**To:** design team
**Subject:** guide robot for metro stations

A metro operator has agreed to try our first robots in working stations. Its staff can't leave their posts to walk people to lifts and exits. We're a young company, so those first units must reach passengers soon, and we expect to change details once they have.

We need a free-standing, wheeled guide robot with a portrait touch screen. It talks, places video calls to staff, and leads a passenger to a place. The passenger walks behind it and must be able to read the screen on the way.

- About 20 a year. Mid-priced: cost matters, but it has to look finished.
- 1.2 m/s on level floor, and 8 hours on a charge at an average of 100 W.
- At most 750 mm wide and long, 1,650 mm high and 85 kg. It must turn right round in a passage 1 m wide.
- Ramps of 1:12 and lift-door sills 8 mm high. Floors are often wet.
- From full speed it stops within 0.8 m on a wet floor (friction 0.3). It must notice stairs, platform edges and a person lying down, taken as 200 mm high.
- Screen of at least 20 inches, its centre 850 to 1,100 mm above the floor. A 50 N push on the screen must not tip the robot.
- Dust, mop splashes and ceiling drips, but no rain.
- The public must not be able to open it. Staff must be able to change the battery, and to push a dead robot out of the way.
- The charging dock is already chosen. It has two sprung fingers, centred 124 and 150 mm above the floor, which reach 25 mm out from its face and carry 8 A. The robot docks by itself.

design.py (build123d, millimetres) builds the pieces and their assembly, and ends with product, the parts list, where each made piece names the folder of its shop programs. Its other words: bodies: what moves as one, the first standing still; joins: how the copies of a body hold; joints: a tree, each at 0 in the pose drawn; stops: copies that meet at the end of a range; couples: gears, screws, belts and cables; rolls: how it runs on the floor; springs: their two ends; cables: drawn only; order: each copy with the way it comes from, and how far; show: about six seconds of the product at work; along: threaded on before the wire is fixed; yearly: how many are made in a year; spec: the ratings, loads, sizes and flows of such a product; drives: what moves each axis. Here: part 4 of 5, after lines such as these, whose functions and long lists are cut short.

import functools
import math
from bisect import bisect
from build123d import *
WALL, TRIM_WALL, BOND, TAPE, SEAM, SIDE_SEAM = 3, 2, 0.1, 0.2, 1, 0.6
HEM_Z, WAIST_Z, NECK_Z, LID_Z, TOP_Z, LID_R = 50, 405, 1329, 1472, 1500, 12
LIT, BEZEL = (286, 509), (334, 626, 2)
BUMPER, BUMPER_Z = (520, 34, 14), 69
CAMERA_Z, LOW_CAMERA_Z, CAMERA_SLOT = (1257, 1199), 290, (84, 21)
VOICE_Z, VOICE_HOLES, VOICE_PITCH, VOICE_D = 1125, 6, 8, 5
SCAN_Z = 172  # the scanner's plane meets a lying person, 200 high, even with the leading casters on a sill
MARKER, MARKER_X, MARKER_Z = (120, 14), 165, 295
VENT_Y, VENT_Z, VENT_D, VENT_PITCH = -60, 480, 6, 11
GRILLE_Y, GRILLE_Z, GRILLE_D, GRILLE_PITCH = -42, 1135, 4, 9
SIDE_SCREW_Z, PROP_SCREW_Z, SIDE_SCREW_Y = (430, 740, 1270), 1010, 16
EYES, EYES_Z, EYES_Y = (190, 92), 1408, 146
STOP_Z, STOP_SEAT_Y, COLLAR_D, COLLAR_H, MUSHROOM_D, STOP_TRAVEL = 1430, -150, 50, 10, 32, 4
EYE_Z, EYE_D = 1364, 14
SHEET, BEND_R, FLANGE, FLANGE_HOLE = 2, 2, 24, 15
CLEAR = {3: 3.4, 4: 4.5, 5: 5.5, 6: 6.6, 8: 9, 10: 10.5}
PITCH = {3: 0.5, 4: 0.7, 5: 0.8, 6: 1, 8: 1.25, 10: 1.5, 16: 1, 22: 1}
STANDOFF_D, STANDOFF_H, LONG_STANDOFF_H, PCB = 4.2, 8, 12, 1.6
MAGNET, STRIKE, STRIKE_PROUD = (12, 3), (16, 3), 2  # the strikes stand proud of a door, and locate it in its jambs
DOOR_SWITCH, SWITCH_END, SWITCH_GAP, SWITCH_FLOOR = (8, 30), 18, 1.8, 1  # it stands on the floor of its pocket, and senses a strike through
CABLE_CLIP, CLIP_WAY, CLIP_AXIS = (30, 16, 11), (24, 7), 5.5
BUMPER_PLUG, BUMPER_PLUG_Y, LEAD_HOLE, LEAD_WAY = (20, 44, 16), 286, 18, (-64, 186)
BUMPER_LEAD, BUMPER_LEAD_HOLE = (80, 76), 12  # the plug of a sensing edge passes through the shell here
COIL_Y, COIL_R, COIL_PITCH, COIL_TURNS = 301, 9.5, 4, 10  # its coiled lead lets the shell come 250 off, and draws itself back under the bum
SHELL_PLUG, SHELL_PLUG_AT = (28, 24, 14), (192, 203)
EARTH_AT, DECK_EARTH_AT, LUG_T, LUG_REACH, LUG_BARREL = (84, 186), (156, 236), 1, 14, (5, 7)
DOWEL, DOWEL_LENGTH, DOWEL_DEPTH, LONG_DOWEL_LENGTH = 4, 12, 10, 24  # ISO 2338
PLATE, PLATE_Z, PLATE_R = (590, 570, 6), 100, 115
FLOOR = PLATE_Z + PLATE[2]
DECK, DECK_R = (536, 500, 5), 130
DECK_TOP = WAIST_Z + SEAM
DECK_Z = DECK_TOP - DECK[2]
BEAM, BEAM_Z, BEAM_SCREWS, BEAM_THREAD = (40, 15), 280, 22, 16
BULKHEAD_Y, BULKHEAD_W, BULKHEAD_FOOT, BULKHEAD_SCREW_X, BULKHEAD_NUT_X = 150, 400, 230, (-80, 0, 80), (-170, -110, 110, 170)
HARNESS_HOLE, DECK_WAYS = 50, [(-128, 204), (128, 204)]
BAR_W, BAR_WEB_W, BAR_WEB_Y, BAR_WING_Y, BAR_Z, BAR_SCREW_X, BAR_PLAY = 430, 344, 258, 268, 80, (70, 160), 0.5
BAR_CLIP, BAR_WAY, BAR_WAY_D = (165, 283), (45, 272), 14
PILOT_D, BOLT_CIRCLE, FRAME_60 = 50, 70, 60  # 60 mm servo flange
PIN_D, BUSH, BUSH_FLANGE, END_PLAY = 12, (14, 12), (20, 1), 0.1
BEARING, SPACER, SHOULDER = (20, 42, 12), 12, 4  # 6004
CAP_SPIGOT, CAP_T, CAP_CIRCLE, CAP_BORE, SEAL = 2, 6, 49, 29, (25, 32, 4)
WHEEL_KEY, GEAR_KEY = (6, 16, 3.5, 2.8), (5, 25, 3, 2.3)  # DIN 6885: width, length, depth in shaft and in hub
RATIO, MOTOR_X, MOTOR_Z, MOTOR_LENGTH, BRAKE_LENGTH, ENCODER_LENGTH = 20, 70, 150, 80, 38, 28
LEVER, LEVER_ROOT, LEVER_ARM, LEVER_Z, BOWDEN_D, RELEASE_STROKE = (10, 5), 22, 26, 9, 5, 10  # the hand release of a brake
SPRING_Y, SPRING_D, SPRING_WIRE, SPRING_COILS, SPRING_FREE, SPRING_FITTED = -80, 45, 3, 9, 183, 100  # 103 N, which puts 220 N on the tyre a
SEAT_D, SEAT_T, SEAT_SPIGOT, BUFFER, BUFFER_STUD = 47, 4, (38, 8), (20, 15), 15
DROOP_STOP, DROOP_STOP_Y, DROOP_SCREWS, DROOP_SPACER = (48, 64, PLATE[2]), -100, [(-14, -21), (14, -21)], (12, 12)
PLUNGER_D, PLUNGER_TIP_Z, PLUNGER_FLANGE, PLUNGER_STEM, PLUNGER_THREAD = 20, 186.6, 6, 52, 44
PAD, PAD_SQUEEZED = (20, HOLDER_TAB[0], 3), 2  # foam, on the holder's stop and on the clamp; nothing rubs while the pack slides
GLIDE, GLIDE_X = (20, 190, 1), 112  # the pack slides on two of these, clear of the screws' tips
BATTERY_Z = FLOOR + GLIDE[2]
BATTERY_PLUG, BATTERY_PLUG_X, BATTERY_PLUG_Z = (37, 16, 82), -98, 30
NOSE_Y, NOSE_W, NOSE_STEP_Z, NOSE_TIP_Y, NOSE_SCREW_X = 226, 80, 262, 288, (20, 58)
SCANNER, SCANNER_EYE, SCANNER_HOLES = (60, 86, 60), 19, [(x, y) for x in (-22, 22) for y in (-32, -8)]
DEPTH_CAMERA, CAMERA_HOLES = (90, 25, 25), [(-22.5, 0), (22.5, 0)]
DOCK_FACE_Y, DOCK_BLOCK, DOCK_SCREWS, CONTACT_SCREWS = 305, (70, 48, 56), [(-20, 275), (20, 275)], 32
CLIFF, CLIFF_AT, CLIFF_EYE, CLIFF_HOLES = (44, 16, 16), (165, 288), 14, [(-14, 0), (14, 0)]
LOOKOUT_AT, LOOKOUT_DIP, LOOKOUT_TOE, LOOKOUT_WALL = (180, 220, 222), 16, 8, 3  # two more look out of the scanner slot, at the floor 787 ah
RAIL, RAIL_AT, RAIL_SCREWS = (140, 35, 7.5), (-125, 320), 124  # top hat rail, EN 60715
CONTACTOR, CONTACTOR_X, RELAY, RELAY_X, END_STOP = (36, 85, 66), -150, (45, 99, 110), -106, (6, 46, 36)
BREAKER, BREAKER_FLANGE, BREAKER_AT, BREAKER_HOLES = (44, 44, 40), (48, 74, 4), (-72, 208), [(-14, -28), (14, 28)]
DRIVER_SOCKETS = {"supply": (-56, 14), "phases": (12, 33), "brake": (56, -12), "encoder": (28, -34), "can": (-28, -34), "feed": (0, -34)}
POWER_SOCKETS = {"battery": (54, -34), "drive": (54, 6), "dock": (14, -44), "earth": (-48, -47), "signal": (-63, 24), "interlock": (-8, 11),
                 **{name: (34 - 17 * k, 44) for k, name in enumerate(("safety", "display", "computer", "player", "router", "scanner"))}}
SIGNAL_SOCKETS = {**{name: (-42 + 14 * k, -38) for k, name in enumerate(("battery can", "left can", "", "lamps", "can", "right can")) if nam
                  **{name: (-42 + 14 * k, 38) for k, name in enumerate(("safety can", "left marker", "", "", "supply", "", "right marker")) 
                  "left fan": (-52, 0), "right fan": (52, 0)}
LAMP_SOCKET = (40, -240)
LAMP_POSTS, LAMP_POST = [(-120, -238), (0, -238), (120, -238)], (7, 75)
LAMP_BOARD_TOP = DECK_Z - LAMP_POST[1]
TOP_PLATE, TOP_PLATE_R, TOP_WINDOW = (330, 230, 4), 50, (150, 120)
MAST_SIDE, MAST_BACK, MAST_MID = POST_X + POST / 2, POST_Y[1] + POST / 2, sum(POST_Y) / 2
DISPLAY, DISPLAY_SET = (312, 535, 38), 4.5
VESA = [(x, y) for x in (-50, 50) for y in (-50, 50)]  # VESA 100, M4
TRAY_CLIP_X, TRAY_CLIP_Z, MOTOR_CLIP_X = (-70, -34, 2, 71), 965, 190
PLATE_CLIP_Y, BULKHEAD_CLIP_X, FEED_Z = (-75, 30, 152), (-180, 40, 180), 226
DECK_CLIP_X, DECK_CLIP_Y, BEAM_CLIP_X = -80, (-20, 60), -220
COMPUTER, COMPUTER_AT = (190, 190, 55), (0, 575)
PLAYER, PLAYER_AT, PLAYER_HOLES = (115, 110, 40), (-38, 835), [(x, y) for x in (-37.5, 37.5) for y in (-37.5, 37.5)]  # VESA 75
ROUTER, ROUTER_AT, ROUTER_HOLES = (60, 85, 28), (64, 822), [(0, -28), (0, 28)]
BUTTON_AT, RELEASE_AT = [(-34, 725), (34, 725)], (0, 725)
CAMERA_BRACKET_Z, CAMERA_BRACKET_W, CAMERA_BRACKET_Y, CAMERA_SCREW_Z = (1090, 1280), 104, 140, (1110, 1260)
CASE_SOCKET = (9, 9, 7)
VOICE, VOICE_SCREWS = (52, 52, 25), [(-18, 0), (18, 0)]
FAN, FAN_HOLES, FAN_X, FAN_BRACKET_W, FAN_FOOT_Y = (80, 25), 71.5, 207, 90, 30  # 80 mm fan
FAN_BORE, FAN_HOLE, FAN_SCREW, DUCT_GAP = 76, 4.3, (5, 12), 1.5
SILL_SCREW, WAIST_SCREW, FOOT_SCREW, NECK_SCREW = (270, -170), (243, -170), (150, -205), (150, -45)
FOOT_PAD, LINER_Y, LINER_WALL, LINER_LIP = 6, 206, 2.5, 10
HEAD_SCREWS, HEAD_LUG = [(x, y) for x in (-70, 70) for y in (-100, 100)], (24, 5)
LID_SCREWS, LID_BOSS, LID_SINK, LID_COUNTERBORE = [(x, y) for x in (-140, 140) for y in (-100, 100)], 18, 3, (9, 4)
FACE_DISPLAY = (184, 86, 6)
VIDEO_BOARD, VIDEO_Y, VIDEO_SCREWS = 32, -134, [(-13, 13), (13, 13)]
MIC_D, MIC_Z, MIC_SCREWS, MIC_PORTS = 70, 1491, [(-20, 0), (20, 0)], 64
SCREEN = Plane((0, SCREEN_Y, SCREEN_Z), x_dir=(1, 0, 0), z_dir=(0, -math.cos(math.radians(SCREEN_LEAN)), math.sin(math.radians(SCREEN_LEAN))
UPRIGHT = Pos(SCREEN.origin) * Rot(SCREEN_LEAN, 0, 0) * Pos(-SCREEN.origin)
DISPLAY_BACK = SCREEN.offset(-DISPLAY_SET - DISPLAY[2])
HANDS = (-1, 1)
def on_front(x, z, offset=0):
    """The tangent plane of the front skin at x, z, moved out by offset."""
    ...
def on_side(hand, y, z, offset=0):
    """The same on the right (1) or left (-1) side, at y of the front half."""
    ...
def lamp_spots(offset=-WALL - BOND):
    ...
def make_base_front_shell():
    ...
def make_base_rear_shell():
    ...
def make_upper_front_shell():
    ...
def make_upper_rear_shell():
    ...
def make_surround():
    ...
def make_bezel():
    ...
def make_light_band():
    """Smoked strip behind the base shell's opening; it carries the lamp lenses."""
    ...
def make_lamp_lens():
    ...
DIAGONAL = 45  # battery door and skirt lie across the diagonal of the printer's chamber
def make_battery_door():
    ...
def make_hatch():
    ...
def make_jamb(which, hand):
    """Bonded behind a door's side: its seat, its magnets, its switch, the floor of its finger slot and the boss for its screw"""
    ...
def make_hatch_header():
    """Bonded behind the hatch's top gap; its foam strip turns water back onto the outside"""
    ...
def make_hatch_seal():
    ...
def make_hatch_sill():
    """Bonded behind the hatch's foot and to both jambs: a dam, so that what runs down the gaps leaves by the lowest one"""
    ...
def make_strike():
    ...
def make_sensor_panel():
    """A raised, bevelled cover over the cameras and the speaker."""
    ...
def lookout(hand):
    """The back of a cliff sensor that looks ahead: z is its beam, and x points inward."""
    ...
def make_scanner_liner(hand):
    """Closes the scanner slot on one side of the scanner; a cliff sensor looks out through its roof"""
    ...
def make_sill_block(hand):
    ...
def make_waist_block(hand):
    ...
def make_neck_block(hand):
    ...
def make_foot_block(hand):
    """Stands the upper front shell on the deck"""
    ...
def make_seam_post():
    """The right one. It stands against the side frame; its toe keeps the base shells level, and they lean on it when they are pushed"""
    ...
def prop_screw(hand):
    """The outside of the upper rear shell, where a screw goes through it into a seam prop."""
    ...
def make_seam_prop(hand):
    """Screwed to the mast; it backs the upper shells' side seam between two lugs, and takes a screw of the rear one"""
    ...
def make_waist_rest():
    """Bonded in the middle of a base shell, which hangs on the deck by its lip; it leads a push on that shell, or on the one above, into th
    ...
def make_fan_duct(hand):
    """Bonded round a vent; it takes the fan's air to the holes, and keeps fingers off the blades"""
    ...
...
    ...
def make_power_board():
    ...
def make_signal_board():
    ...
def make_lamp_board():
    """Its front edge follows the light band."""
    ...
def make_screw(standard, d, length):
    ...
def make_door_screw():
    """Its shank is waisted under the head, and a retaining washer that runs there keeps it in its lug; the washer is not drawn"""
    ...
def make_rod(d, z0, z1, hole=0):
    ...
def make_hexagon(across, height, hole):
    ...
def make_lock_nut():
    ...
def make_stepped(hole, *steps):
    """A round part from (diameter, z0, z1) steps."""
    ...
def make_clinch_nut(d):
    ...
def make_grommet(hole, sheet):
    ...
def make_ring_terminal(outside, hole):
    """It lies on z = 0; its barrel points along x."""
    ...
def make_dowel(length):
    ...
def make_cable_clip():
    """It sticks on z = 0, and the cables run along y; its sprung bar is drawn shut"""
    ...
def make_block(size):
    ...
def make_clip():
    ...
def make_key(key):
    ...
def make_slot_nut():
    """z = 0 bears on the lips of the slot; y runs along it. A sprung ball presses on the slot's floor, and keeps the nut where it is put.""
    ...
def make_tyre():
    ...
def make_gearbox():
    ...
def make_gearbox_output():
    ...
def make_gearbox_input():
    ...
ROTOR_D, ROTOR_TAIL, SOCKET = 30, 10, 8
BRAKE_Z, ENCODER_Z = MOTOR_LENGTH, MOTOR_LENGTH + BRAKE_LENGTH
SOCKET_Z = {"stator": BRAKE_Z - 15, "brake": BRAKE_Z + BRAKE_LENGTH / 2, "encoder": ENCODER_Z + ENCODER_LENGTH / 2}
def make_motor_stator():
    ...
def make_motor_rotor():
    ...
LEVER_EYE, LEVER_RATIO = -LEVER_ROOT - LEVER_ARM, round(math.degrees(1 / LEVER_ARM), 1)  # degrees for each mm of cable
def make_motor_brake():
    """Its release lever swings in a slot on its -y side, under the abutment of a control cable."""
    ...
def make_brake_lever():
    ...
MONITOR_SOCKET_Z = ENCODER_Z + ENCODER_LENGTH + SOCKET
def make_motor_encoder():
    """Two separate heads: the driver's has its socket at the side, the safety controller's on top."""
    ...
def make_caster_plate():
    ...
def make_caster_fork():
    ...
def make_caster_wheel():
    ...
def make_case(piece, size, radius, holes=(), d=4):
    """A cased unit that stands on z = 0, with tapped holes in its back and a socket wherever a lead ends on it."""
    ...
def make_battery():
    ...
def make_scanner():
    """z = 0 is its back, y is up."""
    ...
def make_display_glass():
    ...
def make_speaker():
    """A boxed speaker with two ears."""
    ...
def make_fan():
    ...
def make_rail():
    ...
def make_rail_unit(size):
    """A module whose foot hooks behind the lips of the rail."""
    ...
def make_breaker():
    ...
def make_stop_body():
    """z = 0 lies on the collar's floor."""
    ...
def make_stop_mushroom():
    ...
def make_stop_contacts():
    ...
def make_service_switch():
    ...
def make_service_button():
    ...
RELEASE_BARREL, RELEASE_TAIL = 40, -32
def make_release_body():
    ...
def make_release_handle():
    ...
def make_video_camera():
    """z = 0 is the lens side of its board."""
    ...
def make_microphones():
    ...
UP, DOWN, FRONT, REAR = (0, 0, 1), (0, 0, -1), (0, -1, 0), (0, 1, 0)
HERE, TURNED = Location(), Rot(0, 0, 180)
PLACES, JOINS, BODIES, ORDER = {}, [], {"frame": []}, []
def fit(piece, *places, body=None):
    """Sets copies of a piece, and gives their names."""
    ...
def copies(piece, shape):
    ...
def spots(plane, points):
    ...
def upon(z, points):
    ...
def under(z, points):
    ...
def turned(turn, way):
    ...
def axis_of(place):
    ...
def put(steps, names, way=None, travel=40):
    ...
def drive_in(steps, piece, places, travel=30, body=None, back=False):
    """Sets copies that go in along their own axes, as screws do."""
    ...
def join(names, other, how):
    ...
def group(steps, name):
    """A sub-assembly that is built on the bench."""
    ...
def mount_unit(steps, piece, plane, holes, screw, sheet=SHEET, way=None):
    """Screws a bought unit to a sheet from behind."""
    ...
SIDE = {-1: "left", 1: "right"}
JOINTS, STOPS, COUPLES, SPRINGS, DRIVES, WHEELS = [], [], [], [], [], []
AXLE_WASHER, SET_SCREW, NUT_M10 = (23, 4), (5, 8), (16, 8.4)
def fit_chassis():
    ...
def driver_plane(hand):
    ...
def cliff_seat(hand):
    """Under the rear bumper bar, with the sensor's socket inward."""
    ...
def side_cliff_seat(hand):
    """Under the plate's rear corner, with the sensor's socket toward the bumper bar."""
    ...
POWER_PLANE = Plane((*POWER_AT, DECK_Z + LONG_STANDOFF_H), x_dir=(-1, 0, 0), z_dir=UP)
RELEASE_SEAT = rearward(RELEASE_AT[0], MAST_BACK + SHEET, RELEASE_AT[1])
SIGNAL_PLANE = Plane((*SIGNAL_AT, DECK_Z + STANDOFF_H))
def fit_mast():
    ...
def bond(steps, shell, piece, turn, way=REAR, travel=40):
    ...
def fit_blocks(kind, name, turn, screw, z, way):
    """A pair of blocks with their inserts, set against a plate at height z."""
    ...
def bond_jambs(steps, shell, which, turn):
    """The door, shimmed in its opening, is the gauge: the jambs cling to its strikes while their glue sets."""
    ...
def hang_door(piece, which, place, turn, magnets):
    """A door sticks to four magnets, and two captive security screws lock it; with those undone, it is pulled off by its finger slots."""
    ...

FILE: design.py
def fit_shells():
    """The chassis is the bonding fixture: blocks and lugs are screwed home first, and each shell is glued onto them in place.

    From then on a shell comes off with its blocks, by their screws. Bezel and sensor panel go on last, centred on the glass and the cameras.
    """
    for name, turn in (("front", HERE), ("rear", TURNED)):
        blocks = fit_blocks("sill", name, turn, SILL_SCREW, FLOOR, DOWN)
        drive_in(ORDER, "Screw M5x16", [turn * place for place in under(PLATE_Z, both([SILL_SCREW]))])
        blocks += fit_blocks("waist", name, turn, WAIST_SCREW, DECK_Z, UP)
        drive_in(ORDER, "Screw M5x12", [turn * place for place in upon(DECK_TOP, both([WAIST_SCREW]))])
        steps = group(ORDER, f"base {name}")
        shell = put(steps, fit(f"Base {name} shell", turn))
        bond(steps, shell, "Waist rest", turn)
        bond(steps, shell, "Bumper", turn, FRONT)
        if turn is HERE:
            bond(steps, shell, "Skirt", Rot(0, 0, -DIAGONAL), DOWN)
            band = bond(steps, shell, "Light band", turn)
            join(drive_in(steps, "Lamp lens", lamp_spots(), 15), band, "glue")
            door_magnets = bond_jambs(steps, shell, "door", turn)
        else:
            for hand in HANDS:
                bond(steps, shell, f"{SIDE[hand].capitalize()} marker lamp", turn)
                bond(steps, shell, f"{SIDE[hand].capitalize()} scanner liner", turn)
                seat = Plane(turn * lookout(hand).location)
                mount_unit(steps, "Cliff sensor", seat, CLIFF_HOLES, "Screw M3x8", LOOKOUT_WALL, [round(v, 4) for v in seat.x_dir])
        put(ORDER, [f"@base {name}"], turned(turn, FRONT), 340)
        join(blocks, shell, "glue")

    blocks = fit_blocks("neck", "upper", HERE, NECK_SCREW, NECK_Z - TOP_PLATE[2], UP)
    drive_in(ORDER, "Screw M5x12", upon(NECK_Z, both([NECK_SCREW])), 15)
    for hand in HANDS:
        blocks += put(ORDER, fit(f"{SIDE[hand].capitalize()} foot block", HERE), UP)
    drive_in(ORDER, "Screw M5x16", upon(DECK_TOP + FOOT_PAD, both([FOOT_SCREW])), 18)
    steps = group(ORDER, "upper front")
    front = put(steps, fit("Upper front shell", HERE))
    surround = bond(steps, front, "Surround", UPRIGHT.inverse(), axis_of(SCREEN), 90)
    for hand in HANDS:
        bond(steps, front, f"{SIDE[hand].capitalize()} fan duct", HERE, (-hand, 0, 0))
    put(ORDER, ["@upper front"], FRONT, 340)
    join(blocks, front, "glue")
    join(put(ORDER, fit("Bezel", SCREEN.offset(-BEZEL[2])), FRONT, 80), surround, "glue")

    lugs = []
    for hand in HANDS:
        for z in SIDE_SCREW_Z:
            seam = on_side(hand, 0, z)
            outward = Vector(seam.z_dir.X, 0, seam.z_dir.Z).normalized()
            place = Plane(seam.origin - outward * (WALL + BOND), x_dir=REAR, z_dir=outward).location
            steps = group(ORDER, f"seam lug {len(lugs) + 1}")
            lug = put(steps, fit("Seam lug", place))
            join(drive_in(steps, "Insert M4", [place * LUG_SCREW.location], 15), lug, "press")
            join(lug, front, "glue")
            lugs.append(place)
    steps = group(ORDER, "upper rear")
    rear = put(steps, fit("Upper rear shell", TURNED))
    bond(steps, rear, "Hatch sill", TURNED)
    hatch_magnets = bond_jambs(steps, rear, "hatch", TURNED)
    bench = group(steps, "hatch header")
    header = put(bench, fit("Hatch header", TURNED))
    bond(bench, header, "Hatch seal", TURNED, FRONT)
    put(steps, ["@hatch header"], FRONT)
    join(header, rear, "glue")
    for k, place in enumerate(lugs, 1):
        put(steps, [f"@seam lug {k}"], [-v for v in axis_of(place)], 20)
    drive_in(steps, "Shell screw", [place * LUG_SCREW.offset(WALL + BOND).location for place in lugs])
    put(ORDER, ["@upper rear"], REAR, 300)
    drive_in(ORDER, "Shell screw", [prop_screw(hand) for hand in HANDS])
    bond(ORDER, rear, "Sensor panel", TURNED, FRONT)
    hang_door("Battery door", "door", Rot(0, 0, -DIAGONAL), HERE, door_magnets)
    hang_door("Hatch", "hatch", TURNED, TURNED, hatch_magnets)


def fit_head():
    steps = group(ORDER, "head")
    head = put(steps, fit("Head", HERE))
    put(steps, fit("Video camera", VIDEO_SEAT), REAR)
    drive_in(steps, "Tapping screw", spots(VIDEO_SEAT.offset(PCB), VIDEO_SCREWS), 15)
    join(put(steps, fit("Face display", EYE_SEAT.offset(-FACE_DISPLAY[2] - 0.2)), REAR), head, "glue")
    join(put(steps, fit("Eye panel", EYE_SEAT), REAR), head, "glue")
    put(steps, fit("Stop collar", STOP_SEAT), FRONT)
    button = STOP_SEAT.offset(COLLAR_FLOOR)
    body, mushroom = fit("Stop button body", button), fit("Stop mushroom", button, body="stop button")
    put(steps, body + mushroom, FRONT, 50)
    put(steps, fit("Stop contacts", STOP_SEAT.offset(-STOP_PANEL)), REAR)
    JOINTS.append({"name": "stop button", "type": "slide", "on": "frame", "moves": "stop button", "at": list(button.origin), "axis": list(REAR),
                   "range": [0, STOP_TRAVEL], "holds_by": body + mushroom})
    STOPS.extend({"joint": "stop button", "at": at, "between": body + mushroom} for at in (0, STOP_TRAVEL))
    seat_z = LID_Z - SEAM - LID_SINK
    join(drive_in(steps, "Insert M4", upon(seat_z, LID_SCREWS), 15), head, "press")
    put(ORDER, ["@head"], UP)
    drive_in(ORDER, "Screw M4x12", upon(NECK_Z + HEAD_LUG[1], HEAD_SCREWS), 20)

    steps = group(ORDER, "lid")
    put(steps, fit("Lid", HERE))
    put(steps, fit("Microphone array", Pos(0, 0, MIC_Z)), DOWN)
    drive_in(steps, "Tapping screw", under(MIC_Z - PCB, MIC_SCREWS), 15)
    put(ORDER, ["@lid"], UP)
    drive_in(ORDER, "Lid screw", upon(TOP_Z - LID_COUNTERBORE[1], LID_SCREWS), 45)


fit_chassis()
fit_mast()
fit_shells()
fit_head()

# ---------------------------------------------------------------- wiring
# Rails
#   25.6 V battery with its main switch and plug behind the door -> 40 A breaker -> power board, both behind the hatch.
#     The dock charges it at 8 A, to 29.2 V, through a fuse, a charge relay and an ideal diode on the power board; a bleeder holds the bare contacts at 0 V.
#     The relay's coil (24 V 17 mA) is fed by the safety controller through the breaker's auxiliary contact, and only while both doors are on and the
#     contactor is open: the charger never reaches an opened robot, a tripped rail or the drivers.
#   25.6 V drive rail, 30 A fuse -> contactor -> both driver boards (7.5 A rated, 14 A peak each). Each board charges its capacitors through
#     10 ohms (2.6 A) when the contactor closes, and burns braking energy that the pack won't take in resistors of its own, from 29.7 +-0.2 V,
#     behind a thermal fuse.
#   25.6 V fused branches, for units that take 20 to 30 V: safety controller with contactor, brakes, cliff sensors, door switches and the
#     drivers' logic 3 A, navigation computer 5 A, display computer 3 A, display 3 A, router 2 A, scanner 2 A.
#   12 V 1.5 A from the power board's converter -> signal board, lamps, markers and fans; 5 V and 3.3 V are made on the driver and signal boards.
#   5 V USB from the computers -> cameras, microphones and face display.
#   The power board bonds the ground to base plate and deck, each on a screw of its own.
# Loads and inputs
#   Each motor: its driver's bridge, by the phase cable. Each encoder's first head, with the Hall tracks: its driver's encoder input.
#   Each encoder's second head: the safety controller's speed monitor, by a lead of its own that brings it 5 V and takes A, /A, B, /B (RS-422, 112 kHz).
#     The controller stops the robot if a pair fails, or if this speed and the one that the driver reports differ.
#   Each brake (24 V 0.3 A): its driver's brake output.
#   Each driver's feed lead, from the safety controller: a supply for its logic that stays on in a stop, and a safe supply for its brake and gate drivers.
#   Stop button, reset button, scanner fields, both bumpers, ten cliff sensors, two door switches and the release handle's switch: the safety
#     controller (the piece "Safety relay"). It opens the contactor, whose mirror contact it reads, and cuts the safe supply: either alone stops the motors.
#   Dock voltage: an input of the signal board; while it is there, the wheels turn only to back off, with the charge relay open. Lamp board, markers and fans: its outputs.
#   Drivers, battery (charge, current, temperature), safety controller, signal board and navigation computer share a CAN bus.
#   Scanner data, three depth cameras, router and power button: navigation computer.
#   Display, face display, video camera, microphones and three speakers: display computer.
# Plugs of the shells
#   Markers and look-ahead sensors: their leads come up between shell and deck, and plug into two boxes on the deck, beside the hatch.
#   Each sensing edge: a coiled lead, plugged into the box under its bumper bar while the shell stands 250 off. Each door switch: at its tail, through its door.
# Stops
#   The safety controller holds the speed to 1.2 m/s ahead, to 0.6 m/s where the inertial sensor reports over 2 degrees of slope, and to 0.15 m/s toward
#     the screen side, where only bumper and near cliff sensors watch.
#   With 0.15 s to react, it stops from 1.2 m/s in 0.43 m, on a wet floor (friction 0.3) in 0.63 m, and from 0.6 m/s down a wet 1:12 ramp in 0.32 m.
#     The scanner's field grows with the speed to 0.9 m, and two cliff sensors look 0.79 m ahead.
#   Scanner, bumper or cliff sensor: a stop that clears itself, and lets the robot creep the other way. Door or hatch off: it stands until that is back.
#   Stalled at a sill, the robot warns the follower, backs off at 0.15 m/s and runs up again.
#   Only the stop button latches; the reset button counts once staff have given their code on the screen.
#   The key-locked release handle lifts both brakes by control cables and stays out, so that a robot without power rolls; it also holds the drives off.
# A cable holds all the cores of its run; the plugs on its ends and the ties between the clips are not drawn
CABLES = []
BLACK, RED, GREY, BLUE, ORANGE, YELLOW = (f"{colour} rubber" for colour in ("black", "red", "grey", "blue", "orange", "yellow"))


def listed(vector, digits=2):
    return [round(v, digits) for v in vector]


def cable(d, finish, *corners, bend=3.4):
    """A cable on the frame that runs straight from corner to corner, and rounds each with a radius of bend diameters."""
    points = [Vector(p) for p in corners]
    ways = [(b - a).normalized() for a, b in zip(points, points[1:])]
    through = [(points[0], ways[0])]
    for corner, before, after in zip(points[1:], ways, ways[1:]):
        reach = bend * d * math.tan(math.radians(before.get_angle(after)) / 2)
        through += [(corner - before * reach, before), (corner + after * reach, after)]
    through.append((points[-1], ways[-1]))
    CABLES.append({"d": d, "finish": finish, "through": [["frame", listed(p), listed(way, 3)] for p, way in through]})
    return CABLES[-1]["through"]


def socket(plane, at, out, shift=0):
    """A plug on a board, and the corner that lies straight out from it."""
    return [plane.from_local_coords((at[0] + shift, at[1], z)) for z in (PCB, out)]


def power(name, z, shift=0):
    """A plug on the power board, and the corner at height z above it."""
    return socket(POWER_PLANE, POWER_SOCKETS[name], z - POWER_PLANE.origin.Z, shift)


def signal(name, z=430):
    return socket(SIGNAL_PLANE, SIGNAL_SOCKETS[name], z - SIGNAL_PLANE.origin.Z)


def driver(hand, name, out):
    return socket(driver_plane(hand), DRIVER_SOCKETS[name], out)


def way(hand, i, j, *heights):
    """Corners on one lane of a grommet in the deck."""
    x, y = DECK_WAYS[HANDS.index(hand)]
    return [(x + 9 * i, y + 9 * j, z) for z in heights]


def onto(x=None, y=None, z=None, *, plug):
    """Arrives at a plug from a corner in line with it."""
    return [[own if new is None else new for own, new in zip(plug[1], (x, y, z))], *plug[::-1]]


def lug_end(x, y, z):
    """Where a lead leaves an earth lug that lies on its washer at height z; x is the end of its barrel."""
    return (x, y, z + LUG_T + LUG_BARREL[0] / 2)


def lay_power():
    y, top, lane = BATTERY_FRONT - BATTERY_PLUG[1] / 2, BATTERY_Z + BATTERY_PLUG_Z + BATTERY_PLUG[2], DECK_TOP + CLIP_AXIS
    rise = lambda k, x, z: [(BATTERY_PLUG_X + 11 * k, y, top), (BATTERY_PLUG_X + 11 * k, y, 300), (x, -125, 300), (x, -125, z)]  # slack for the plug
    plus, minus = ([*rise(k, x, 432), (x, -85, 432), (x, -50, lane), (x, 122, lane)] for k, x in ((-1, DECK_CLIP_X - 6), (0, DECK_CLIP_X + 6)))
    x, y_breaker = BREAKER_AT
    cable(5, RED, *plus, (x - 12, 155, 432), (x - 12, y_breaker - BREAKER[1] / 2, 432))
    plug = power("battery", 438, 3.6)
    cable(5, RED, (x + BREAKER[0] / 2, plug[1].Y, 438), *plug[::-1])
    cable(5, BLACK, *minus, (-42, 152, 450), (-42, 203, 450), *power("battery", 450, -3.6)[::-1])
    plug = signal("battery can")
    cable(3, BLUE, *rise(1, plug[1].X, plug[1].Z), *plug[::-1])
    low, high = (RAIL_AT[1] + hand * CONTACTOR[1] / 2 for hand in HANDS)
    cable(7, ORANGE, *power("drive", 468), *way(-1, -1.2, -1.2, 468, high))
    for hand in HANDS:
        x, plug = CONTACTOR_X + 9 * hand, driver(hand, "supply", 28)
        cable(7, ORANGE, (x, 166, low), (x, 166, plug[1].Z), (plug[1].X, 166, plug[1].Z), *plug[::-1])
    for (x, z), finish, shift, over, i in zip(CONTACT_TERMINALS, (BLACK, RED), (-2.5, 2.5), (440, 448), (0, 1)):
        y, down = DOCK_FACE_Y - LUG_BARREL[0] / 2, 135 + 9 * i
        cable(4, finish, *power("dock", over, shift), *way(1, i, 1, over, 385), (down, 195, 340), (down, 195, z), (down, y, z), (x + LUG_REACH, y, z))
    (x, y), end = POWER_SOCKETS["earth"], lug_end(EARTH_AT[0] + LUG_REACH, EARTH_AT[1], FLOOR)
    cable(3, BLACK, *socket(POWER_PLANE, (x, y + 2.5), 17), *way(1, -1, 1, 430, 385), (126, end[1], 330), (126, *end[1:]), end)
    end = lug_end(DECK_EARTH_AT[0] - LUG_REACH, DECK_EARTH_AT[1], DECK_TOP)
    cable(3, BLACK, *socket(POWER_PLANE, (x, y - 2.5), 17), (104, end[1], 430), (124, *end[1:]), end)


def lay_drives():
    for hand in HANDS:
        arm, clip_z = f"{SIDE[hand]} arm", BEAM_Z - CLIP_AXIS
        leads = ((6, ORANGE, "phases", "stator", 32, 0, (140, 40), -14), (4, BLACK, "brake", "brake", 44, -7.5, (140, 34), -24), (4, GREY, "encoder", "encoder", 48, 7.5, (134, 60), -36))
        for d, finish, name, part, out, lane, loop, sag in leads:
            plug, y = driver(hand, name, out), lane - SPRING_Y
            rise = [(plug[1].X, y, clip_z - 40)] if lane > 0 else []
            lead = cable(d, finish, *plug, *rise, (plug[1].X, y, clip_z), (hand * (MOTOR_CLIP_X - 12), y, clip_z))
            end = Vector(hand * (MOTOR_X + FRAME_60 / 2 + SOCKET), 0, MOTOR_Z + SOCKET_Z[part])
            bight = Vector(hand * loop[0], loop[1], end.Z + sag)  # slack for the arm's swing
            lead += [[arm, listed(bight), [0, -1, 0]], [arm, listed(end), [-hand, 0, 0]]]
        y, over, high = 184 + 6 * hand, BEAM_Z + BEAM[1] + CLIP_AXIS, RAIL_AT[1] + RELAY[1] / 2
        corners = [(hand * 5, -SPRING_Y - CABLE_CLIP[1] / 2, over), (hand * 5, y, over), (hand * 5, y, high + 17), (RELAY_X + 14, y, high + 17), (RELAY_X + 14, y, high)]
        bight = [arm, [hand * 46, 4, MOTOR_Z + MONITOR_SOCKET_Z + 34], listed(Vector(-hand, 0.3, 0).normalized(), 3)]
        cable(4, YELLOW, *corners)[:0] = [[arm, [hand * MOTOR_X, 0, MOTOR_Z + MONITOR_SOCKET_Z], list(UP)], bight]  # the speed monitor's lead
        start, end = signal(f"{SIDE[hand]} can", 439), driver(hand, "can", 22)
        cable(4, BLUE, *start, (start[1].X, -85, start[1].Z), (start[1].X, -85, 370), (end[1].X, -85, 370), *onto(z=370, plug=end))
        x, y, plug = RELAY_X + 5 * hand, BULKHEAD_Y + SHEET + CLIP_AXIS, driver(hand, "feed", 36)
        cable(4, YELLOW, (x, y, RAIL_AT[1] - RELAY[1] / 2), (x, y, FEED_Z), (plug[1].X, y, FEED_Z), *onto(z=FEED_Z, plug=plug))
        # The control cable from the release handle to this brake's lever
        x, y, z = RELEASE_SEAT.from_local_coords((-hand * (BOWDEN_D / 2 + 0.1), 0, RELEASE_TAIL))
        lead = cable(BOWDEN_D, BLACK, (x, y, z), (x, -20, z), (hand * 14, -96, 480), (hand * 14, -96, DECK_TOP + 10), bend=10)
        lead[0][0], x = "brake release", hand * (MOTOR_X + LEVER_EYE)
        lead += [[arm, [x, 0, MOTOR_Z + ENCODER_Z + 12], list(DOWN)], [arm, [x, 0, MOTOR_Z + ENCODER_Z - 6], list(DOWN)],
                 [f"{SIDE[hand]} brake lever", [x, 0, MOTOR_Z + BRAKE_Z + LEVER_Z + LEVER[1] / 2], list(DOWN)]]


BUTTON_TAIL, TRAY_LANE = MAST_BACK + SHEET - 22, MAST_BACK + SHEET + CLIP_AXIS


def through_tray_clip(x):
    return [(x, TRAY_LANE, TRAY_CLIP_Z - 25), (x, TRAY_LANE, TRAY_CLIP_Z + 40)]


def straight_out(place, at, way, length):
    """A lead's end on a unit, and the corner that lies straight out from it."""
    return [Plane(place).from_local_coords(Vector(at) + Vector(way) * k) for k in (0, length)]


def sensor_plug(seat):
    return straight_out(seat.location, (CLIFF[0] / 2, 0, CLIFF[2] / 2), (1, 0, 0), 16)


def lay_bumper(turn):
    """What plugs into the box under one bumper bar: four cliff sensors, and the coiled lead of the sensing edge."""
    def lead(finish, *corners):
        return cable(3, finish, *[turned(turn, corner) for corner in corners])

    side, clip_z, z = BUMPER_PLUG[0] / 2, BAR_Z + SHEET + CLIP_AXIS, BAR_Z - 12
    for hand in HANDS:
        lead(GREY, sensor_plug(cliff_seat(hand))[0], (hand * side, BUMPER_PLUG_Y - 2, z))
        x, y = hand * BAR_WAY[0], BAR_WAY[1]
        clip = [(hand * (BAR_CLIP[0] + dx), BAR_CLIP[1], clip_z) for dx in (55, -25)]
        lead(GREY, *sensor_plug(side_cliff_seat(hand)), *clip, (2 * x, y, clip_z + 6), (x, y, clip_z + 6), (x, y, z), (hand * side, y, z))
    x, z, coil = -BUMPER_LEAD[0], BUMPER_LEAD[1], [((-BUMPER_LEAD[0], -on_front(*BUMPER_LEAD, BOND).origin.Y, BUMPER_LEAD[1]), FRONT)]
    for k in range(8 * COIL_TURNS):
        c, s = math.cos(k * math.pi / 4), math.sin(k * math.pi / 4)
        coil.append(((x + COIL_PITCH * k / 8, COIL_Y - COIL_R * s, z - COIL_R * (1 - c)), Vector(COIL_PITCH / (2 * math.pi * COIL_R), -c, -s).normalized()))
    x += COIL_PITCH * COIL_TURNS
    tail = lead(BLACK, (x, COIL_Y, z), (x + 1, COIL_Y - 15, z), (-side, COIL_Y - 4, z - 2))
    tail[:0] = [["frame", listed(turned(turn, p)), listed(turned(turn, way), 3)] for p, way in coil]


def shell_plug(hand, across, face, out):
    """A socket on the front (-1) or rear (1) face of a box on the deck, and the corner that lies straight out from it."""
    x, y = SHELL_PLUG_AT
    return [(hand * (x + across), y + face * (SHELL_PLUG[1] / 2 + k), DECK_TOP + SHELL_PLUG[2] / 2 + 1) for k in (0, out)]


def lay_shell_leads():
    """Each marker and look-ahead sensor: its own lead up to a box on the deck, and the chassis's lead on from there."""
    high = RAIL_AT[1] + RELAY[1] / 2
    for hand in HANDS:
        lamp, plug = on_front(-hand * MARKER_X, MARKER_Z, -WALL - 5 - CASE_SOCKET[2] / 2).origin, shell_plug(hand, 6, 1, 34)
        cable(3, BLUE, (-lamp.X, -lamp.Y, lamp.Z), (-lamp.X, -lamp.Y - 24, lamp.Z), *onto(z=360, plug=plug))
        start = signal(f"{SIDE[hand]} marker", 422)
        cable(3, BLUE, *start, (start[1].X, 99, 422), (hand * 125, 99, 422), (hand * 125, 172, 422), *shell_plug(hand, 6, -1, 19)[::-1])
        start, plug = sensor_plug(Plane(TURNED * lookout(-hand).location)), shell_plug(hand, -6, 1, 38)
        cable(3, GREY, *start, (start[1].X, 250, 300), *onto(z=370, plug=plug))
        x, y, z = hand * (SHELL_PLUG_AT[0] - SHELL_PLUG[0] / 2), SHELL_PLUG_AT[1] + 6, plug[0][2]
        down = way(-1, 1, 1, 430, high) if hand < 0 else [*way(1, 0, 2, 430, 386), (RELAY_X + 14, 222, 386), (RELAY_X + 14, 222, high)]
        cable(3, GREY, (x, y, z), (x - hand * 10, y, z), (hand * 150, down[0][1], 430), *down)


def lay_safety():
    low, high = (RAIL_AT[1] + hand * RELAY[1] / 2 for hand in HANDS)
    cable(4, RED, *power("safety", 458), *way(-1, 2, 0, 458, high))
    cable(3, YELLOW, (RELAY_X - 16, 192, low), (RELAY_X - 16, 192, 257), (CONTACTOR_X, 192, 257), (CONTACTOR_X, 192, RAIL_AT[1] - CONTACTOR[1] / 2))
    contacts = STOP_SEAT.offset(-STOP_PANEL - 44).origin
    cable(4, YELLOW, *way(-1, 1, 0, high, 485), (-112, 112, 545), (-112, 112, 900), *through_tray_clip(-78), (-78, 40, 1040), (-62, 40, 1100), (-62, 40, STOP_Z), (0, -50, STOP_Z), contacts)
    start = signal("safety can", 446)
    cable(3, BLUE, *start, (start[1].X, 118, 446), (-110, 118, 446), *way(-1, 2, -1, 446, high))
    x, z = BUTTON_AT[0]
    cable(3, GREY, (x, BUTTON_TAIL, z), (x, 45, z), (x, 45, z - 35), (-60, 70, 500), (-60, 70, 430), (-60, 105, 430), (-119, 105, 430), *way(-1, 1, -2, 430, high))
    x, y, z = RELEASE_SEAT.from_local_coords((0, -8, RELEASE_TAIL + 6))
    cable(3, GREY, (x, y, z), (x, y, z - 35), (-52, 76, 500), (-52, 76, 438), (-52, 111, 438), (-119, 111, 438), *way(-1, 1, -1, 438, high))
    door, hatch = (straight_out(place, (0, 0, -DOOR_SWITCH[1]), DOWN, 12) for place in PLACES["Door switch"])
    over = BEAM_Z + BEAM[1] + CLIP_AXIS
    cable(3, YELLOW, *door, (BEAM_CLIP_X, -170, over), (BEAM_CLIP_X, 120, over), (BEAM_CLIP_X, 176, 257), (RELAY_X - 16, 176, 257), (RELAY_X - 16, 176, low))
    cable(3, YELLOW, *hatch, *way(-1, 2, 1, 440, high))
    x, y, z = -SCANNER[0] / 2, NOSE_Y + 20, SCAN_Z + SCANNER_EYE + 28
    cable(4, YELLOW, (x, y, z), (RELAY_X + 16, y, z), (RELAY_X + 16, 186, z), (RELAY_X + 16, 186, low))
    x, y = BREAKER_AT
    plug = power("interlock", 440)
    cable(3, YELLOW, *plug, (-20, y - 15, plug[1].Z), (x + BREAKER[0] / 2, y - 15, plug[1].Z))
    cable(3, YELLOW, (x - BREAKER[0] / 2, y + 14, 424), *way(-1, 1, 2, 424, high))
    for hand, x, y in ((-1, -70, 176), (1, -58, 196)):
        inner = hand * (BUMPER_PLUG_Y - BUMPER_PLUG[1] / 2)
        run = [(0, -190, PLATE_Z - CLIP_AXIS), (0, 176, PLATE_Z - CLIP_AXIS)] if hand < 0 else []
        hole = [(LEAD_WAY[0], LEAD_WAY[1] + 3 * hand, z) for z in (76 - 7 * hand, 125)]
        cable(4, BLACK, (0, inner, BUMPER_Z), (0, hand * 225, BUMPER_Z), *run, *hole, (x, y, 150), (x, y, 215), (RELAY_X, y, 245), (RELAY_X, y, low))


def lay_signals():
    start = power("signal", 430)
    cable(4, RED, *start, (start[1].X, 104, 430), *signal("supply")[::-1])
    start, end = signal("lamps", 439), socket(Plane.XY.offset(LAMP_BOARD_TOP - PCB), LAMP_SOCKET, 40)
    cable(3, BLUE, *start, (0, -120, start[1].Z), (0, -120, end[1].Z), *end[::-1])
    for hand in HANDS:
        start, x = signal(f"{SIDE[hand]} fan"), hand * (FAN_X + FAN[1] / 2)
        cable(3, BLACK, *start, (hand * 85, 10, 430), (hand * 85, 10, 660), (hand * 175, 10, 660), (hand * 175, 10, 590), (x, 10, 540), (x, 10, VENT_Z), (x, VENT_Y + FAN[0] / 2, VENT_Z))


def lay_computers():
    foot, top = (COMPUTER_AT[1] + hand * COMPUTER[1] / 2 for hand in HANDS)
    player_foot, player_top = (PLAYER_AT[1] + hand * PLAYER[1] / 2 for hand in HANDS)
    router_foot = ROUTER_AT[1] - ROUTER[1] / 2
    cable(4, RED, *power("computer", foot))
    cable(4, RED, *power("player", 466), (106, 125, 466), (106, 125, 688), (-70, 125, 688), (-70, 125, player_foot))
    cable(4, RED, *power("router", 456), (118, 106, 456), (118, 106, 690), (80, 106, 690), (80, 106, router_foot))
    screen = [[DISPLAY_BACK.from_local_coords((x, -200, z)) for z in (0, -120)] for x in (60, -40)]
    cable(4, RED, *power("display", 446), (60, 70, 446), (60, 70, 560), (60, screen[0][1].Y, 640), *screen[0][::-1])
    x, y, z = SCANNER[0] / 2, NOSE_Y + 20, SCAN_Z + SCANNER_EYE + 28
    cable(4, RED, *power("scanner", 440), (119, 150, 440), *way(1, -1, -2, 440, z), (119, y + 14, z), (x, y + 14, z))
    cable(4, BLUE, (x, y, z), (110, y, z), *way(1, -2, -1, z, 452), (88, 141, 452), (88, 141, foot))
    y = NOSE_TIP_Y + DEPTH_CAMERA[2] / 2
    cable(4, BLACK, (DEPTH_CAMERA[0] / 2, y, LOW_CAMERA_Z), (70, y, LOW_CAMERA_Z), (70, 250, LOW_CAMERA_Z), *way(1, -2, 0, 375, 460), (75, 142, 460), (75, 142, foot))
    cable(4, BLUE, *signal("can", 446), (-14, 110, 446), (-14, 110, foot))
    cable(4, BLUE, (50, 106, top), (50, 106, router_foot))
    cable(4, BLUE, (-50, 110, top), (-50, 110, player_foot))
    for z, x in zip(CAMERA_Z, (76, 66)):
        y = CAMERA_BRACKET_Y + 10
        cable(4, BLACK, (x, y - 12, top), (x, y - 12, 890), *through_tray_clip(x), (x, y, 1060), (x, y, z), (DEPTH_CAMERA[0] / 2, y, z))
    x, z = BUTTON_AT[-1]
    cable(3, GREY, (x, BUTTON_TAIL, z), (x, 45, z), (x, 45, z - 35), (20, 70, 500), (20, 70, 440), (20, 104, 440), (20, 104, foot))

    def riser(d, finish, x, *corners):
        """From the display computer through a clip on the tray, and on inside the mast."""
        cable(d, finish, (x, 112, player_top), (x, 112, player_top + 15), *through_tray_clip(x), *corners)

    over = lambda x: (x, 20, TRAY_CLIP_Z + 40)
    riser(5, BLACK, -40, over(-40), (-40, 20, 800), (-40, screen[1][1].Y + 20, screen[1][1].Z - 2.3), screen[1][0])
    riser(4, BLACK, -28, over(-28), (-28, 20, EYES_Z), (-28, EYE_SEAT.origin.Y - FACE_DISPLAY[2] - 0.2, EYES_Z))
    riser(4, BLACK, -6, over(-6), (-6, 20, EYE_Z - 6), (-6, VIDEO_Y + PCB, EYE_Z - 6))
    bight = [(2, 20, 1360), (110, 70, 1385), (110, -40, 1420), (0, 0, 1450)]  # the lid lifts off on this slack
    riser(4, BLACK, 2, over(2), *bight, (0, 0, MIC_Z - PCB - 4))
    for hand, x in zip(HANDS, (-70, 10)):
        riser(3, GREY, x, over(x), (x, 20, GRILLE_Z), (hand * 100, 2, GRILLE_Z), (hand * MAST_SIDE, 2, GRILLE_Z))
    riser(3, GREY, -62, *[(0, CAMERA_BRACKET_Y + VOICE[2] / 2, z) for z in (1060, VOICE_Z - VOICE[1] / 2)])


lay_power()
lay_drives()
lay_safety()
lay_bumper(HERE)
lay_bumper(TURNED)
lay_shell_leads()
lay_signals()
lay_computers()

if __name__ == "__main__":
    assembly = Compound(children=[
        *copies("Base front shell", make_base_front_shell()),  # Base front shell
        *copies("Base rear shell", make_base_rear_shell()),  # Base rear shell
        *copies("Upper front shell", make_upper_front_shell()),  # Upper front shell
        *copies("Upper rear shell", make_upper_rear_shell()),  # Upper rear shell
        *copies("Surround", make_surround()),  # Surround
        *copies("Bezel", make_bezel()),  # Bezel
        *copies("Light band", make_light_band()),  # Light band
        *copies("Lamp lens", make_lamp_lens()),  # Lamp lens
        *copies("Battery door", make_battery_door()),  # Battery door
        *copies("Skirt", make_skirt()),  # Skirt
        *copies("Hatch", make_hatch()),  # Hatch
        *copies("Sensor panel", make_sensor_panel()),  # Sensor panel
        *copies("Head", make_head()),  # Head
        *copies("Lid", make_lid()),  # Lid
        *copies("Eye panel", make_eye_panel()),  # Eye panel
        *copies("Stop collar", make_stop_collar()),  # Stop collar
        *copies("Strike", make_strike()),  # Strike
        *copies("Seam lug", make_seam_lug()),  # Seam lug
        *copies("Hatch header", make_hatch_header()),  # Hatch header
        *copies("Hatch sill", make_hatch_sill()),  # Hatch sill
        *copies("Left door jamb", make_jamb("door", -1)),  # Left door jamb
        *copies("Left hatch jamb", make_jamb("hatch", -1)),  # Left hatch jamb
        *copies("Left fan duct", make_fan_duct(-1)),  # Left fan duct
        *copies("Left scanner liner", make_scanner_liner(-1)),  # Left scanner liner
        *copies("Left sill block", make_sill_block(-1)),  # Left sill block
        *copies("Left waist block", make_waist_block(-1)),  # Left waist block
        *copies("Left foot block", make_foot_block(-1)),  # Left foot block
        *copies("Left neck block", make_neck_block(-1)),  # Left neck block
        *copies("Right door jamb", make_jamb("door", 1)),  # Right door jamb
        *copies("Right hatch jamb", make_jamb("hatch", 1)),  # Right hatch jamb
        *copies("Right fan duct", make_fan_duct(1)),  # Right fan duct
        *copies("Right scanner liner", make_scanner_liner(1)),  # Right scanner liner
        *copies("Right sill block", make_sill_block(1)),  # Right sill block
        *copies("Right waist block", make_waist_block(1)),  # Right waist block
        *copies("Right foot block", make_foot_block(1)),  # Right foot block
        *copies("Right neck block", make_neck_block(1)),  # Right neck block
        *copies("Seam post", make_seam_post()),  # Seam post
        *copies("Left seam prop", make_seam_prop(-1)),  # Left seam prop
        *copies("Right seam prop", make_seam_prop(1)),  # Right seam prop
        *copies("Base plate", make_base_plate()),  # Base plate
        *copies("Mudguard", make_mudguard()),  # Mudguard
        *copies("Side frame", make_side_frame()),  # Side frame
        *copies("Bulkhead", make_bulkhead()),  # Bulkhead
        *copies("Battery holder", make_battery_holder()),  # Battery holder
        *copies("Battery clamp", make_battery_clamp()),  # Battery clamp
        *copies("Nose bracket", make_nose_bracket()),  # Nose bracket
        *copies("Droop stop", make_droop_stop()),  # Droop stop
        *copies("Waist rest", make_waist_rest()),  # Waist rest
        *copies("Dock block", make_dock_block()),  # Dock block
        *copies("Dock contact", make_dock_contact()),  # Dock contact
        *copies("Cross beam", make_cross_beam()),  # Cross beam
        *copies("Swing arm", make_swing_arm()),  # Swing arm
        *copies("Pivot block", make_pivot_block()),  # Pivot block
        *copies("Bearing housing", make_bearing_housing()),  # Bearing housing
        *copies("Bearing cap", make_bearing_cap()),  # Bearing cap
        *copies("Wheel rim", make_wheel_rim()),  # Wheel rim
        *copies("Spring plunger", make_spring_plunger()),  # Spring plunger
        *copies("Outer spacer", make_outer_spacer()),  # Outer spacer

        *copies("Axle", make_axle()),  # Axle
        *copies("Inner spacer", make_inner_spacer()),  # Inner spacer
        *copies("Pivot pin", make_pivot_pin()),  # Pivot pin
        *copies("Spring seat", make_spring_seat()),  # Spring seat
        *copies("Spring", make_spring()),  # Spring
        *copies("Post", make_post()),  # Post
        *copies("Deck", make_deck()),  # Deck
        *copies("Top plate", make_top_plate()),  # Top plate
        *copies("Gusset", make_gusset()),  # Gusset
        *copies("Screen carrier", make_screen_carrier()),  # Screen carrier
        *copies("Computer tray", make_computer_tray()),  # Computer tray
        *copies("Camera bracket", make_camera_bracket()),  # Camera bracket
        *copies("Fan bracket", make_fan_bracket()),  # Fan bracket
        *copies("Bumper bar", make_bumper_bar()),  # Bumper bar
        *copies("Driver board", make_driver_board()),  # Driver board
        *copies("Power board", make_power_board()),  # Power board
        *copies("Signal board", make_signal_board()),  # Signal board
        *copies("Lamp board", make_lamp_board()),  # Lamp board
        *copies("Motor stator", make_motor_stator()),  # Motor stator
        *copies("Motor rotor", make_motor_rotor()),  # Motor rotor
        *copies("Motor brake", make_motor_brake()),  # Motor brake
        *copies("Brake lever", make_brake_lever()),  # Brake lever
        *copies("Motor encoder", make_motor_encoder()),  # Motor encoder
        *copies("Gearbox", make_gearbox()),  # Gearbox
        *copies("Gearbox output", make_gearbox_output()),  # Gearbox output
        *copies("Gearbox input", make_gearbox_input()),  # Gearbox input
        *copies("Tyre", make_tyre()),  # Tyre
        *copies("Bearing outer ring", ring(BEARING[1], 27.6, BEARING[2])),  # Bearing outer ring
        *copies("Bearing inner ring", make_rod(27, 0, BEARING[2], BEARING[0])),  # Bearing inner ring
        *copies("Lip seal", make_rod(SEAL[1], 0, SEAL[2], SEAL[0])),  # Lip seal
        *copies("Wheel key", make_key(WHEEL_KEY)),  # Wheel key
        *copies("Gearbox key", make_key(GEAR_KEY)),  # Gearbox key
        *copies("Axle washer", make_rod(AXLE_WASHER[0], 0, AXLE_WASHER[1], 8.4)),  # Axle washer
        *copies("Flanged bush", make_stepped(PIN_D, (BUSH[0], -BUSH[1] + BUSH_FLANGE[1], 0), (BUSH_FLANGE[0], 0, BUSH_FLANGE[1]))),  # Flanged bush
        *copies("Pin clip", make_clip()),  # Pin clip
        *copies("Rubber buffer", make_stepped(0, (BUFFER[0], 0, BUFFER[1]), (6, -BUFFER_STUD, 0))),  # Rubber buffer
        *copies("Caster plate", make_caster_plate()),  # Caster plate
        *copies("Caster fork", make_caster_fork()),  # Caster fork
        *copies("Caster wheel", make_caster_wheel()),  # Caster wheel
        *copies("Battery", make_battery()),  # Battery
        *copies("Breaker", make_breaker()),  # Breaker
        *copies("Contactor", make_rail_unit(CONTACTOR)),  # Contactor
        *copies("Safety relay", make_rail_unit(RELAY)),  # Safety relay
        *copies("Rail", make_rail()),  # Rail
        *copies("Laser scanner", make_scanner()),  # Laser scanner
        *copies("Depth camera", make_case("Depth camera", DEPTH_CAMERA, DEPTH_CAMERA[1] / 2, CAMERA_HOLES, 3)),  # Depth camera
        *copies("Cliff sensor", make_case("Cliff sensor", CLIFF, 3, CLIFF_HOLES, 3)),  # Cliff sensor
        *copies("Bumper", make_bumper()),  # Bumper
        *copies("Left marker lamp", make_marker(-1)),  # Left marker lamp
        *copies("Right marker lamp", make_marker(1)),  # Right marker lamp
        *copies("Display case", make_case("Display case", DISPLAY, 6, VESA)),  # Display case
        *copies("Display glass", make_display_glass()),  # Display glass
        *copies("Face display", make_case("Face display", FACE_DISPLAY, 1)),  # Face display
        *copies("Navigation computer", make_case("Navigation computer", COMPUTER, 6, VESA)),  # Navigation computer
        *copies("Display computer", make_case("Display computer", PLAYER, 6, PLAYER_HOLES)),  # Display computer
        *copies("Router", make_case("Router", ROUTER, 4, ROUTER_HOLES)),  # Router
        *copies("Service switch", make_service_switch()),  # Service switch
        *copies("Service button", make_service_button()),  # Service button
        *copies("Release body", make_release_body()),  # Release body
        *copies("Release handle", make_release_handle()),  # Release handle
        *copies("Door switch", make_rod(DOOR_SWITCH[0], -DOOR_SWITCH[1], 0)),  # Door switch
        *copies("Switch nut", make_hexagon(19, 3, 16)),  # Switch nut
        *copies("Voice speaker", make_case("Voice speaker", VOICE, 6, VOICE_SCREWS, 3)),  # Voice speaker
        *copies("Side speaker", make_speaker()),  # Side speaker
        *copies("Fan", make_fan()),  # Fan
        *copies("Fan screw", make_screw("TAPPING", *FAN_SCREW)),  # Fan screw
        *copies("Battery pad", make_block(PAD)),  # Battery pad
        *copies("Glide strip", make_block(GLIDE)),  # Glide strip
        *copies("Cable clip", make_cable_clip()),  # Cable clip
        *copies("Bumper plug", make_block(BUMPER_PLUG)),  # Bumper plug
        *copies("Shell plug", make_block(SHELL_PLUG)),  # Shell plug
        *copies("Bar grommet", make_grommet(BAR_WAY_D, SHEET)),  # Bar grommet
        *copies("Droop spacer", make_rod(DROOP_SPACER[0], 0, DROOP_SPACER[1], CLEAR[6])),  # Droop spacer
        *copies("Hatch seal", make_hatch_seal()),  # Hatch seal
        *copies("Door screw", make_door_screw()),  # Door screw
        *copies("Lid screw", make_screw("ISO7380", 4, 35)),  # Lid screw
        *copies("Shell screw", make_screw("ISO7380", 4, 12)),  # Shell screw
        *copies("Cable lug M4", make_ring_terminal(8, 4.3)),  # Cable lug M4
        *copies("Cable lug M5", make_ring_terminal(10, 5.3)),  # Cable lug M5
        *copies("Toothed washer", make_rod(10, 0, LUG_T, 5.3)),  # Toothed washer
        *copies("Rail end stop", make_rail_unit(END_STOP)),  # Rail end stop
        *copies("Lock nut M6", make_lock_nut()),  # Lock nut M6
        *copies("Plate grommet", make_grommet(LEAD_HOLE, PLATE[2])),  # Plate grommet
        *copies("Video camera", make_video_camera()),  # Video camera
        *copies("Microphone array", make_microphones()),  # Microphone array
        *copies("Stop button body", make_stop_body()),  # Stop button body
        *copies("Stop mushroom", make_stop_mushroom()),  # Stop mushroom
        *copies("Stop contacts", make_stop_contacts()),  # Stop contacts
        *copies("Deck grommet", make_grommet(HARNESS_HOLE, DECK[2])),  # Deck grommet
        *copies("Slot nut", make_slot_nut()),  # Slot nut
        *copies("Lamp board post", make_hexagon(*LAMP_POST, 4)),  # Lamp board post
        *copies("Standoff", make_rod(STANDOFF_D, 0, STANDOFF_H, 3)),  # Standoff
        *copies("Long standoff", make_rod(STANDOFF_D, 0, LONG_STANDOFF_H, 3)),  # Long standoff
        *copies("Dowel", make_dowel(DOWEL_LENGTH)),  # Dowel
        *copies("Long dowel", make_dowel(LONG_DOWEL_LENGTH)),  # Long dowel
        *copies("Clinch nut M4", make_clinch_nut(4)),  # Clinch nut M4
        *copies("Clinch nut M5", make_clinch_nut(5)),  # Clinch nut M5
        *copies("Insert M4", make_rod(5, -8, 0, 4)),  # Insert M4
        *copies("Insert M5", make_rod(6, -10, 0, 5)),  # Insert M5
        *copies("Magnet", make_rod(MAGNET[0], 0, MAGNET[1])),  # Magnet
        *copies("Nut M10", make_hexagon(*NUT_M10, 10)),  # Nut M10
        *copies("Set screw", make_rod(SET_SCREW[0], -SET_SCREW[1], 0)),  # Set screw
        *copies("Tapping screw", make_screw("TAPPING", 2.2, 6.5)),  # Tapping screw
        *copies("Screw M3x6", make_screw("ISO7380", 3, 6)),  # Screw M3x6
        *copies("Screw M3x8", make_screw("ISO7380", 3, 8)),  # Screw M3x8
        *copies("Screw M3x12", make_screw("ISO7380", 3, 12)),  # Screw M3x12
        *copies("Screw M4x8", make_screw("ISO7380", 4, 8)),  # Screw M4x8
        *copies("Screw M4x12", make_screw("ISO7380", 4, 12)),  # Screw M4x12
        *copies("Screw M5x8", make_screw("ISO7380", 5, 8)),  # Screw M5x8
        *copies("Screw M5x10", make_screw("ISO7380", 5, 10)),  # Screw M5x10
        *copies("Screw M5x12", make_screw("ISO7380", 5, 12)),  # Screw M5x12
        *copies("Screw M5x16", make_screw("ISO7380", 5, 16)),  # Screw M5x16
        *copies("Screw M5x20", make_screw("ISO4762", 5, 20)),  # Screw M5x20
        *copies("Screw M5x50", make_screw("ISO4762", 5, 50)),  # Screw M5x50
        *copies("Screw M6x8", make_screw("ISO7380", 6, 8)),  # Screw M6x8
        *copies("Screw M6x16", make_screw("ISO4762", 6, 16)),  # Screw M6x16
        *copies("Screw M6x25", make_screw("ISO7380", 6, 25)),  # Screw M6x25
        *copies("Screw M8x20", make_screw("ISO4762", 8, 20)),  # Screw M8x20
        *copies("Screw M8x25", make_screw("ISO7380", 8, 25)),  # Screw M8x25
    ])

WHITE, GLOSS_BLACK, POWDER, NYLON = "#f4f3f0 paint", "#08090b paint", "dark grey paint", "#8f97ad plastic"
MOTOR = "brushless servo motor, 60 flange, 24 V 150 W 7.5 A, with 1.3 N m spring brake, hand release lever and two-head 2500-line encoder (open collector with Hall tracks; isolated RS-422)"
GEARBOX = "right-angle planetary gearbox, 60 flange, 20:1, hollow keyed output 14"
CASTER = "swivel plate castor 75 mm, 100 high, plate 60 x 60, double ball race, polyurethane wheel on sealed bearings, 70 kg"
MONITOR = "23 inch open-frame touch display 24 V 20 W"
STOP_BUTTON = "emergency stop operator 22 mm, latching, twist to release"
PUSH_BUTTON = "push button switch 16 mm, spring return, 24 V 2 A"
RELEASE = "key-locking pull handle 16 mm for two control cables, 10 stroke, twist to hold, with position switch 24 V 1 A"
CENTRE = [(0, 0)]


def made(folder, material, finish):
    return {"folder": folder, "material": material, "finish": finish}


def bought(name, finish, material, grams, threads=None):
    return {"bought": name, "finish": finish, "material": material, "grams": grams, **({"threads": threads} if threads else {})}


def tapped(d, points, length=None, plane=Plane.XY, male=False):
    ends = lambda x, y: [[round(v, 3) for v in plane.from_local_coords((x, y, z))] for z in (0, length or 2.5 * d)]
    return [{"male": male, "d": d, "pitch": PITCH[d], **dict(zip(("from", "to"), ends(x, y)))} for x, y in points]


def swivelled(angle):
    return {joint["name"]: angle for joint in JOINTS if "swivel" in joint["name"]}


product = {
    "name": "Station guide robot",
    "yearly": 20,
    "pieces": {
        "Base front shell": made("base_front_shell", "ABS", WHITE),
        "Base rear shell": made("base_rear_shell", "ABS", WHITE),
        "Upper front shell": made("upper_front_shell", "ABS", WHITE),
        "Upper rear shell": made("upper_rear_shell", "ABS", WHITE),
        "Surround": made("surround", "ABS", GLOSS_BLACK),
        "Bezel": made("bezel", "acrylic", "#0b0c0e plastic"),
        "Light band": made("light_band", "PC", "#0b0c0e plastic"),
        "Lamp lens": made("lamp_lens", "acrylic", "#cfceff plastic"),
        "Battery door": made("battery_door", "PA12", WHITE),
        "Skirt": made("skirt", "PA12", GLOSS_BLACK),
        "Hatch": made("hatch", "PA12", WHITE),
        "Sensor panel": made("sensor_panel", "PA12", WHITE),
        "Head": made("head", "PA12", WHITE),
        "Lid": made("lid", "PA12", WHITE),
        "Eye panel": made("eye_panel", "acrylic", "smoked clear"),
        "Stop collar": made("stop_collar", "aluminium 6061-T6", "aluminium"),
        "Strike": made("strike", "mild steel S235", "zinc steel"),
        "Seam lug": made("seam_lug", "PA12", NYLON),
        "Hatch header": made("hatch_header", "PA12", NYLON),
        "Hatch sill": made("hatch_sill", "PA12", NYLON),
        "Left door jamb": made("left_door_jamb", "PA12", NYLON),
        "Left hatch jamb": made("left_hatch_jamb", "PA12", NYLON),
        "Left fan duct": made("left_fan_duct", "PA12", NYLON),
        "Left scanner liner": made("left_scanner_liner", "PA12", NYLON),
        "Left sill block": made("left_sill_block", "PA12", NYLON),
        "Left waist block": made("left_waist_block", "PA12", NYLON),
        "Left foot block": made("left_foot_block", "PA12", NYLON),
        "Left neck block": made("left_neck_block", "PA12", NYLON),
        "Right door jamb": made("right_door_jamb", "PA12", NYLON),
        "Right hatch jamb": made("right_hatch_jamb", "PA12", NYLON),
        "Right fan duct": made("right_fan_duct", "PA12", NYLON),
        "Right scanner liner": made("right_scanner_liner", "PA12", NYLON),
        "Right sill block": made("right_sill_block", "PA12", NYLON),
        "Right waist block": made("right_waist_block", "PA12", NYLON),
        "Right foot block": made("right_foot_block", "PA12", NYLON),
        "Right neck block": made("right_neck_block", "PA12", NYLON),
        "Seam post": made("seam_post", "PA12", NYLON),
        "Left seam prop": made("left_seam_prop", "PA12", NYLON),
        "Right seam prop": made("right_seam_prop", "PA12", NYLON),
        "Base plate": made("base_plate", "mild steel S235", POWDER),
        "Mudguard": made("mudguard", "aluminium 5052-H32", "aluminium"),
        "Side frame": made("side_frame", "mild steel S235", POWDER),
        "Bulkhead": made("bulkhead", "mild steel S235", POWDER),
        "Battery holder": made("battery_holder", "mild steel S235", POWDER),
        "Battery clamp": made("battery_clamp", "mild steel S235", POWDER),
        "Nose bracket": made("nose_bracket", "mild steel S235", POWDER),
        "Droop stop": made("droop_stop", "mild steel S235", POWDER),
        "Waist rest": made("waist_rest", "PA12", NYLON),
        "Dock block": made("dock_block", "PA12", NYLON),
        "Dock contact": made("dock_contact", "brass C360", "brass"),
        "Cross beam": made("cross_beam", "aluminium 6061-T6", "aluminium"),
        "Swing arm": made("swing_arm", "aluminium 6061-T6", "aluminium"),
        "Pivot block": made("pivot_block", "aluminium 6061-T6", "aluminium"),
        "Bearing housing": made("bearing_housing", "aluminium 6061-T6", "aluminium"),
        "Bearing cap": made("bearing_cap", "aluminium 6061-T6", "aluminium"),
        "Wheel rim": made("wheel_rim", "aluminium 6061-T6", "aluminium"),
        "Spring plunger": {**made("spring_plunger", "aluminium 6061-T6", "aluminium"), "threads": tapped(10, CENTRE, PLUNGER_THREAD, Plane.XY.offset(PLUNGER_FLANGE + PLUNGER_STEM - PLUNGER_THREAD), male=True)},
        "Outer spacer": made("outer_spacer", "aluminium 6061-T6", "aluminium"),
        "Axle": made("axle", "steel C45", "blackened steel"),
        "Inner spacer": made("inner_spacer", "stainless steel 303", "stainless steel"),
        "Pivot pin": made("pivot_pin", "stainless steel 303", "stainless steel"),
        "Spring seat": made("spring_seat", "acetal (POM)", "black plastic"),
        "Spring": made("spring", "spring steel", "blackened steel"),
        "Post": made("post", "aluminium 6063-T6", "aluminium"),
        "Deck": made("deck", "aluminium 5052-H32", "aluminium"),
        "Top plate": made("top_plate", "aluminium 5052-H32", "aluminium"),
        "Gusset": made("gusset", "aluminium 5052-H32", "aluminium"),
        "Screen carrier": made("screen_carrier", "aluminium 5052-H32", "aluminium"),
        "Computer tray": made("computer_tray", "aluminium 5052-H32", "aluminium"),
        "Camera bracket": made("camera_bracket", "aluminium 5052-H32", "aluminium"),
        "Fan bracket": made("fan_bracket", "aluminium 5052-H32", "aluminium"),
        "Bumper bar": made("bumper_bar", "aluminium 5052-H32", "aluminium"),
        "Driver board": made("driver_board", "FR4", "green plastic"),
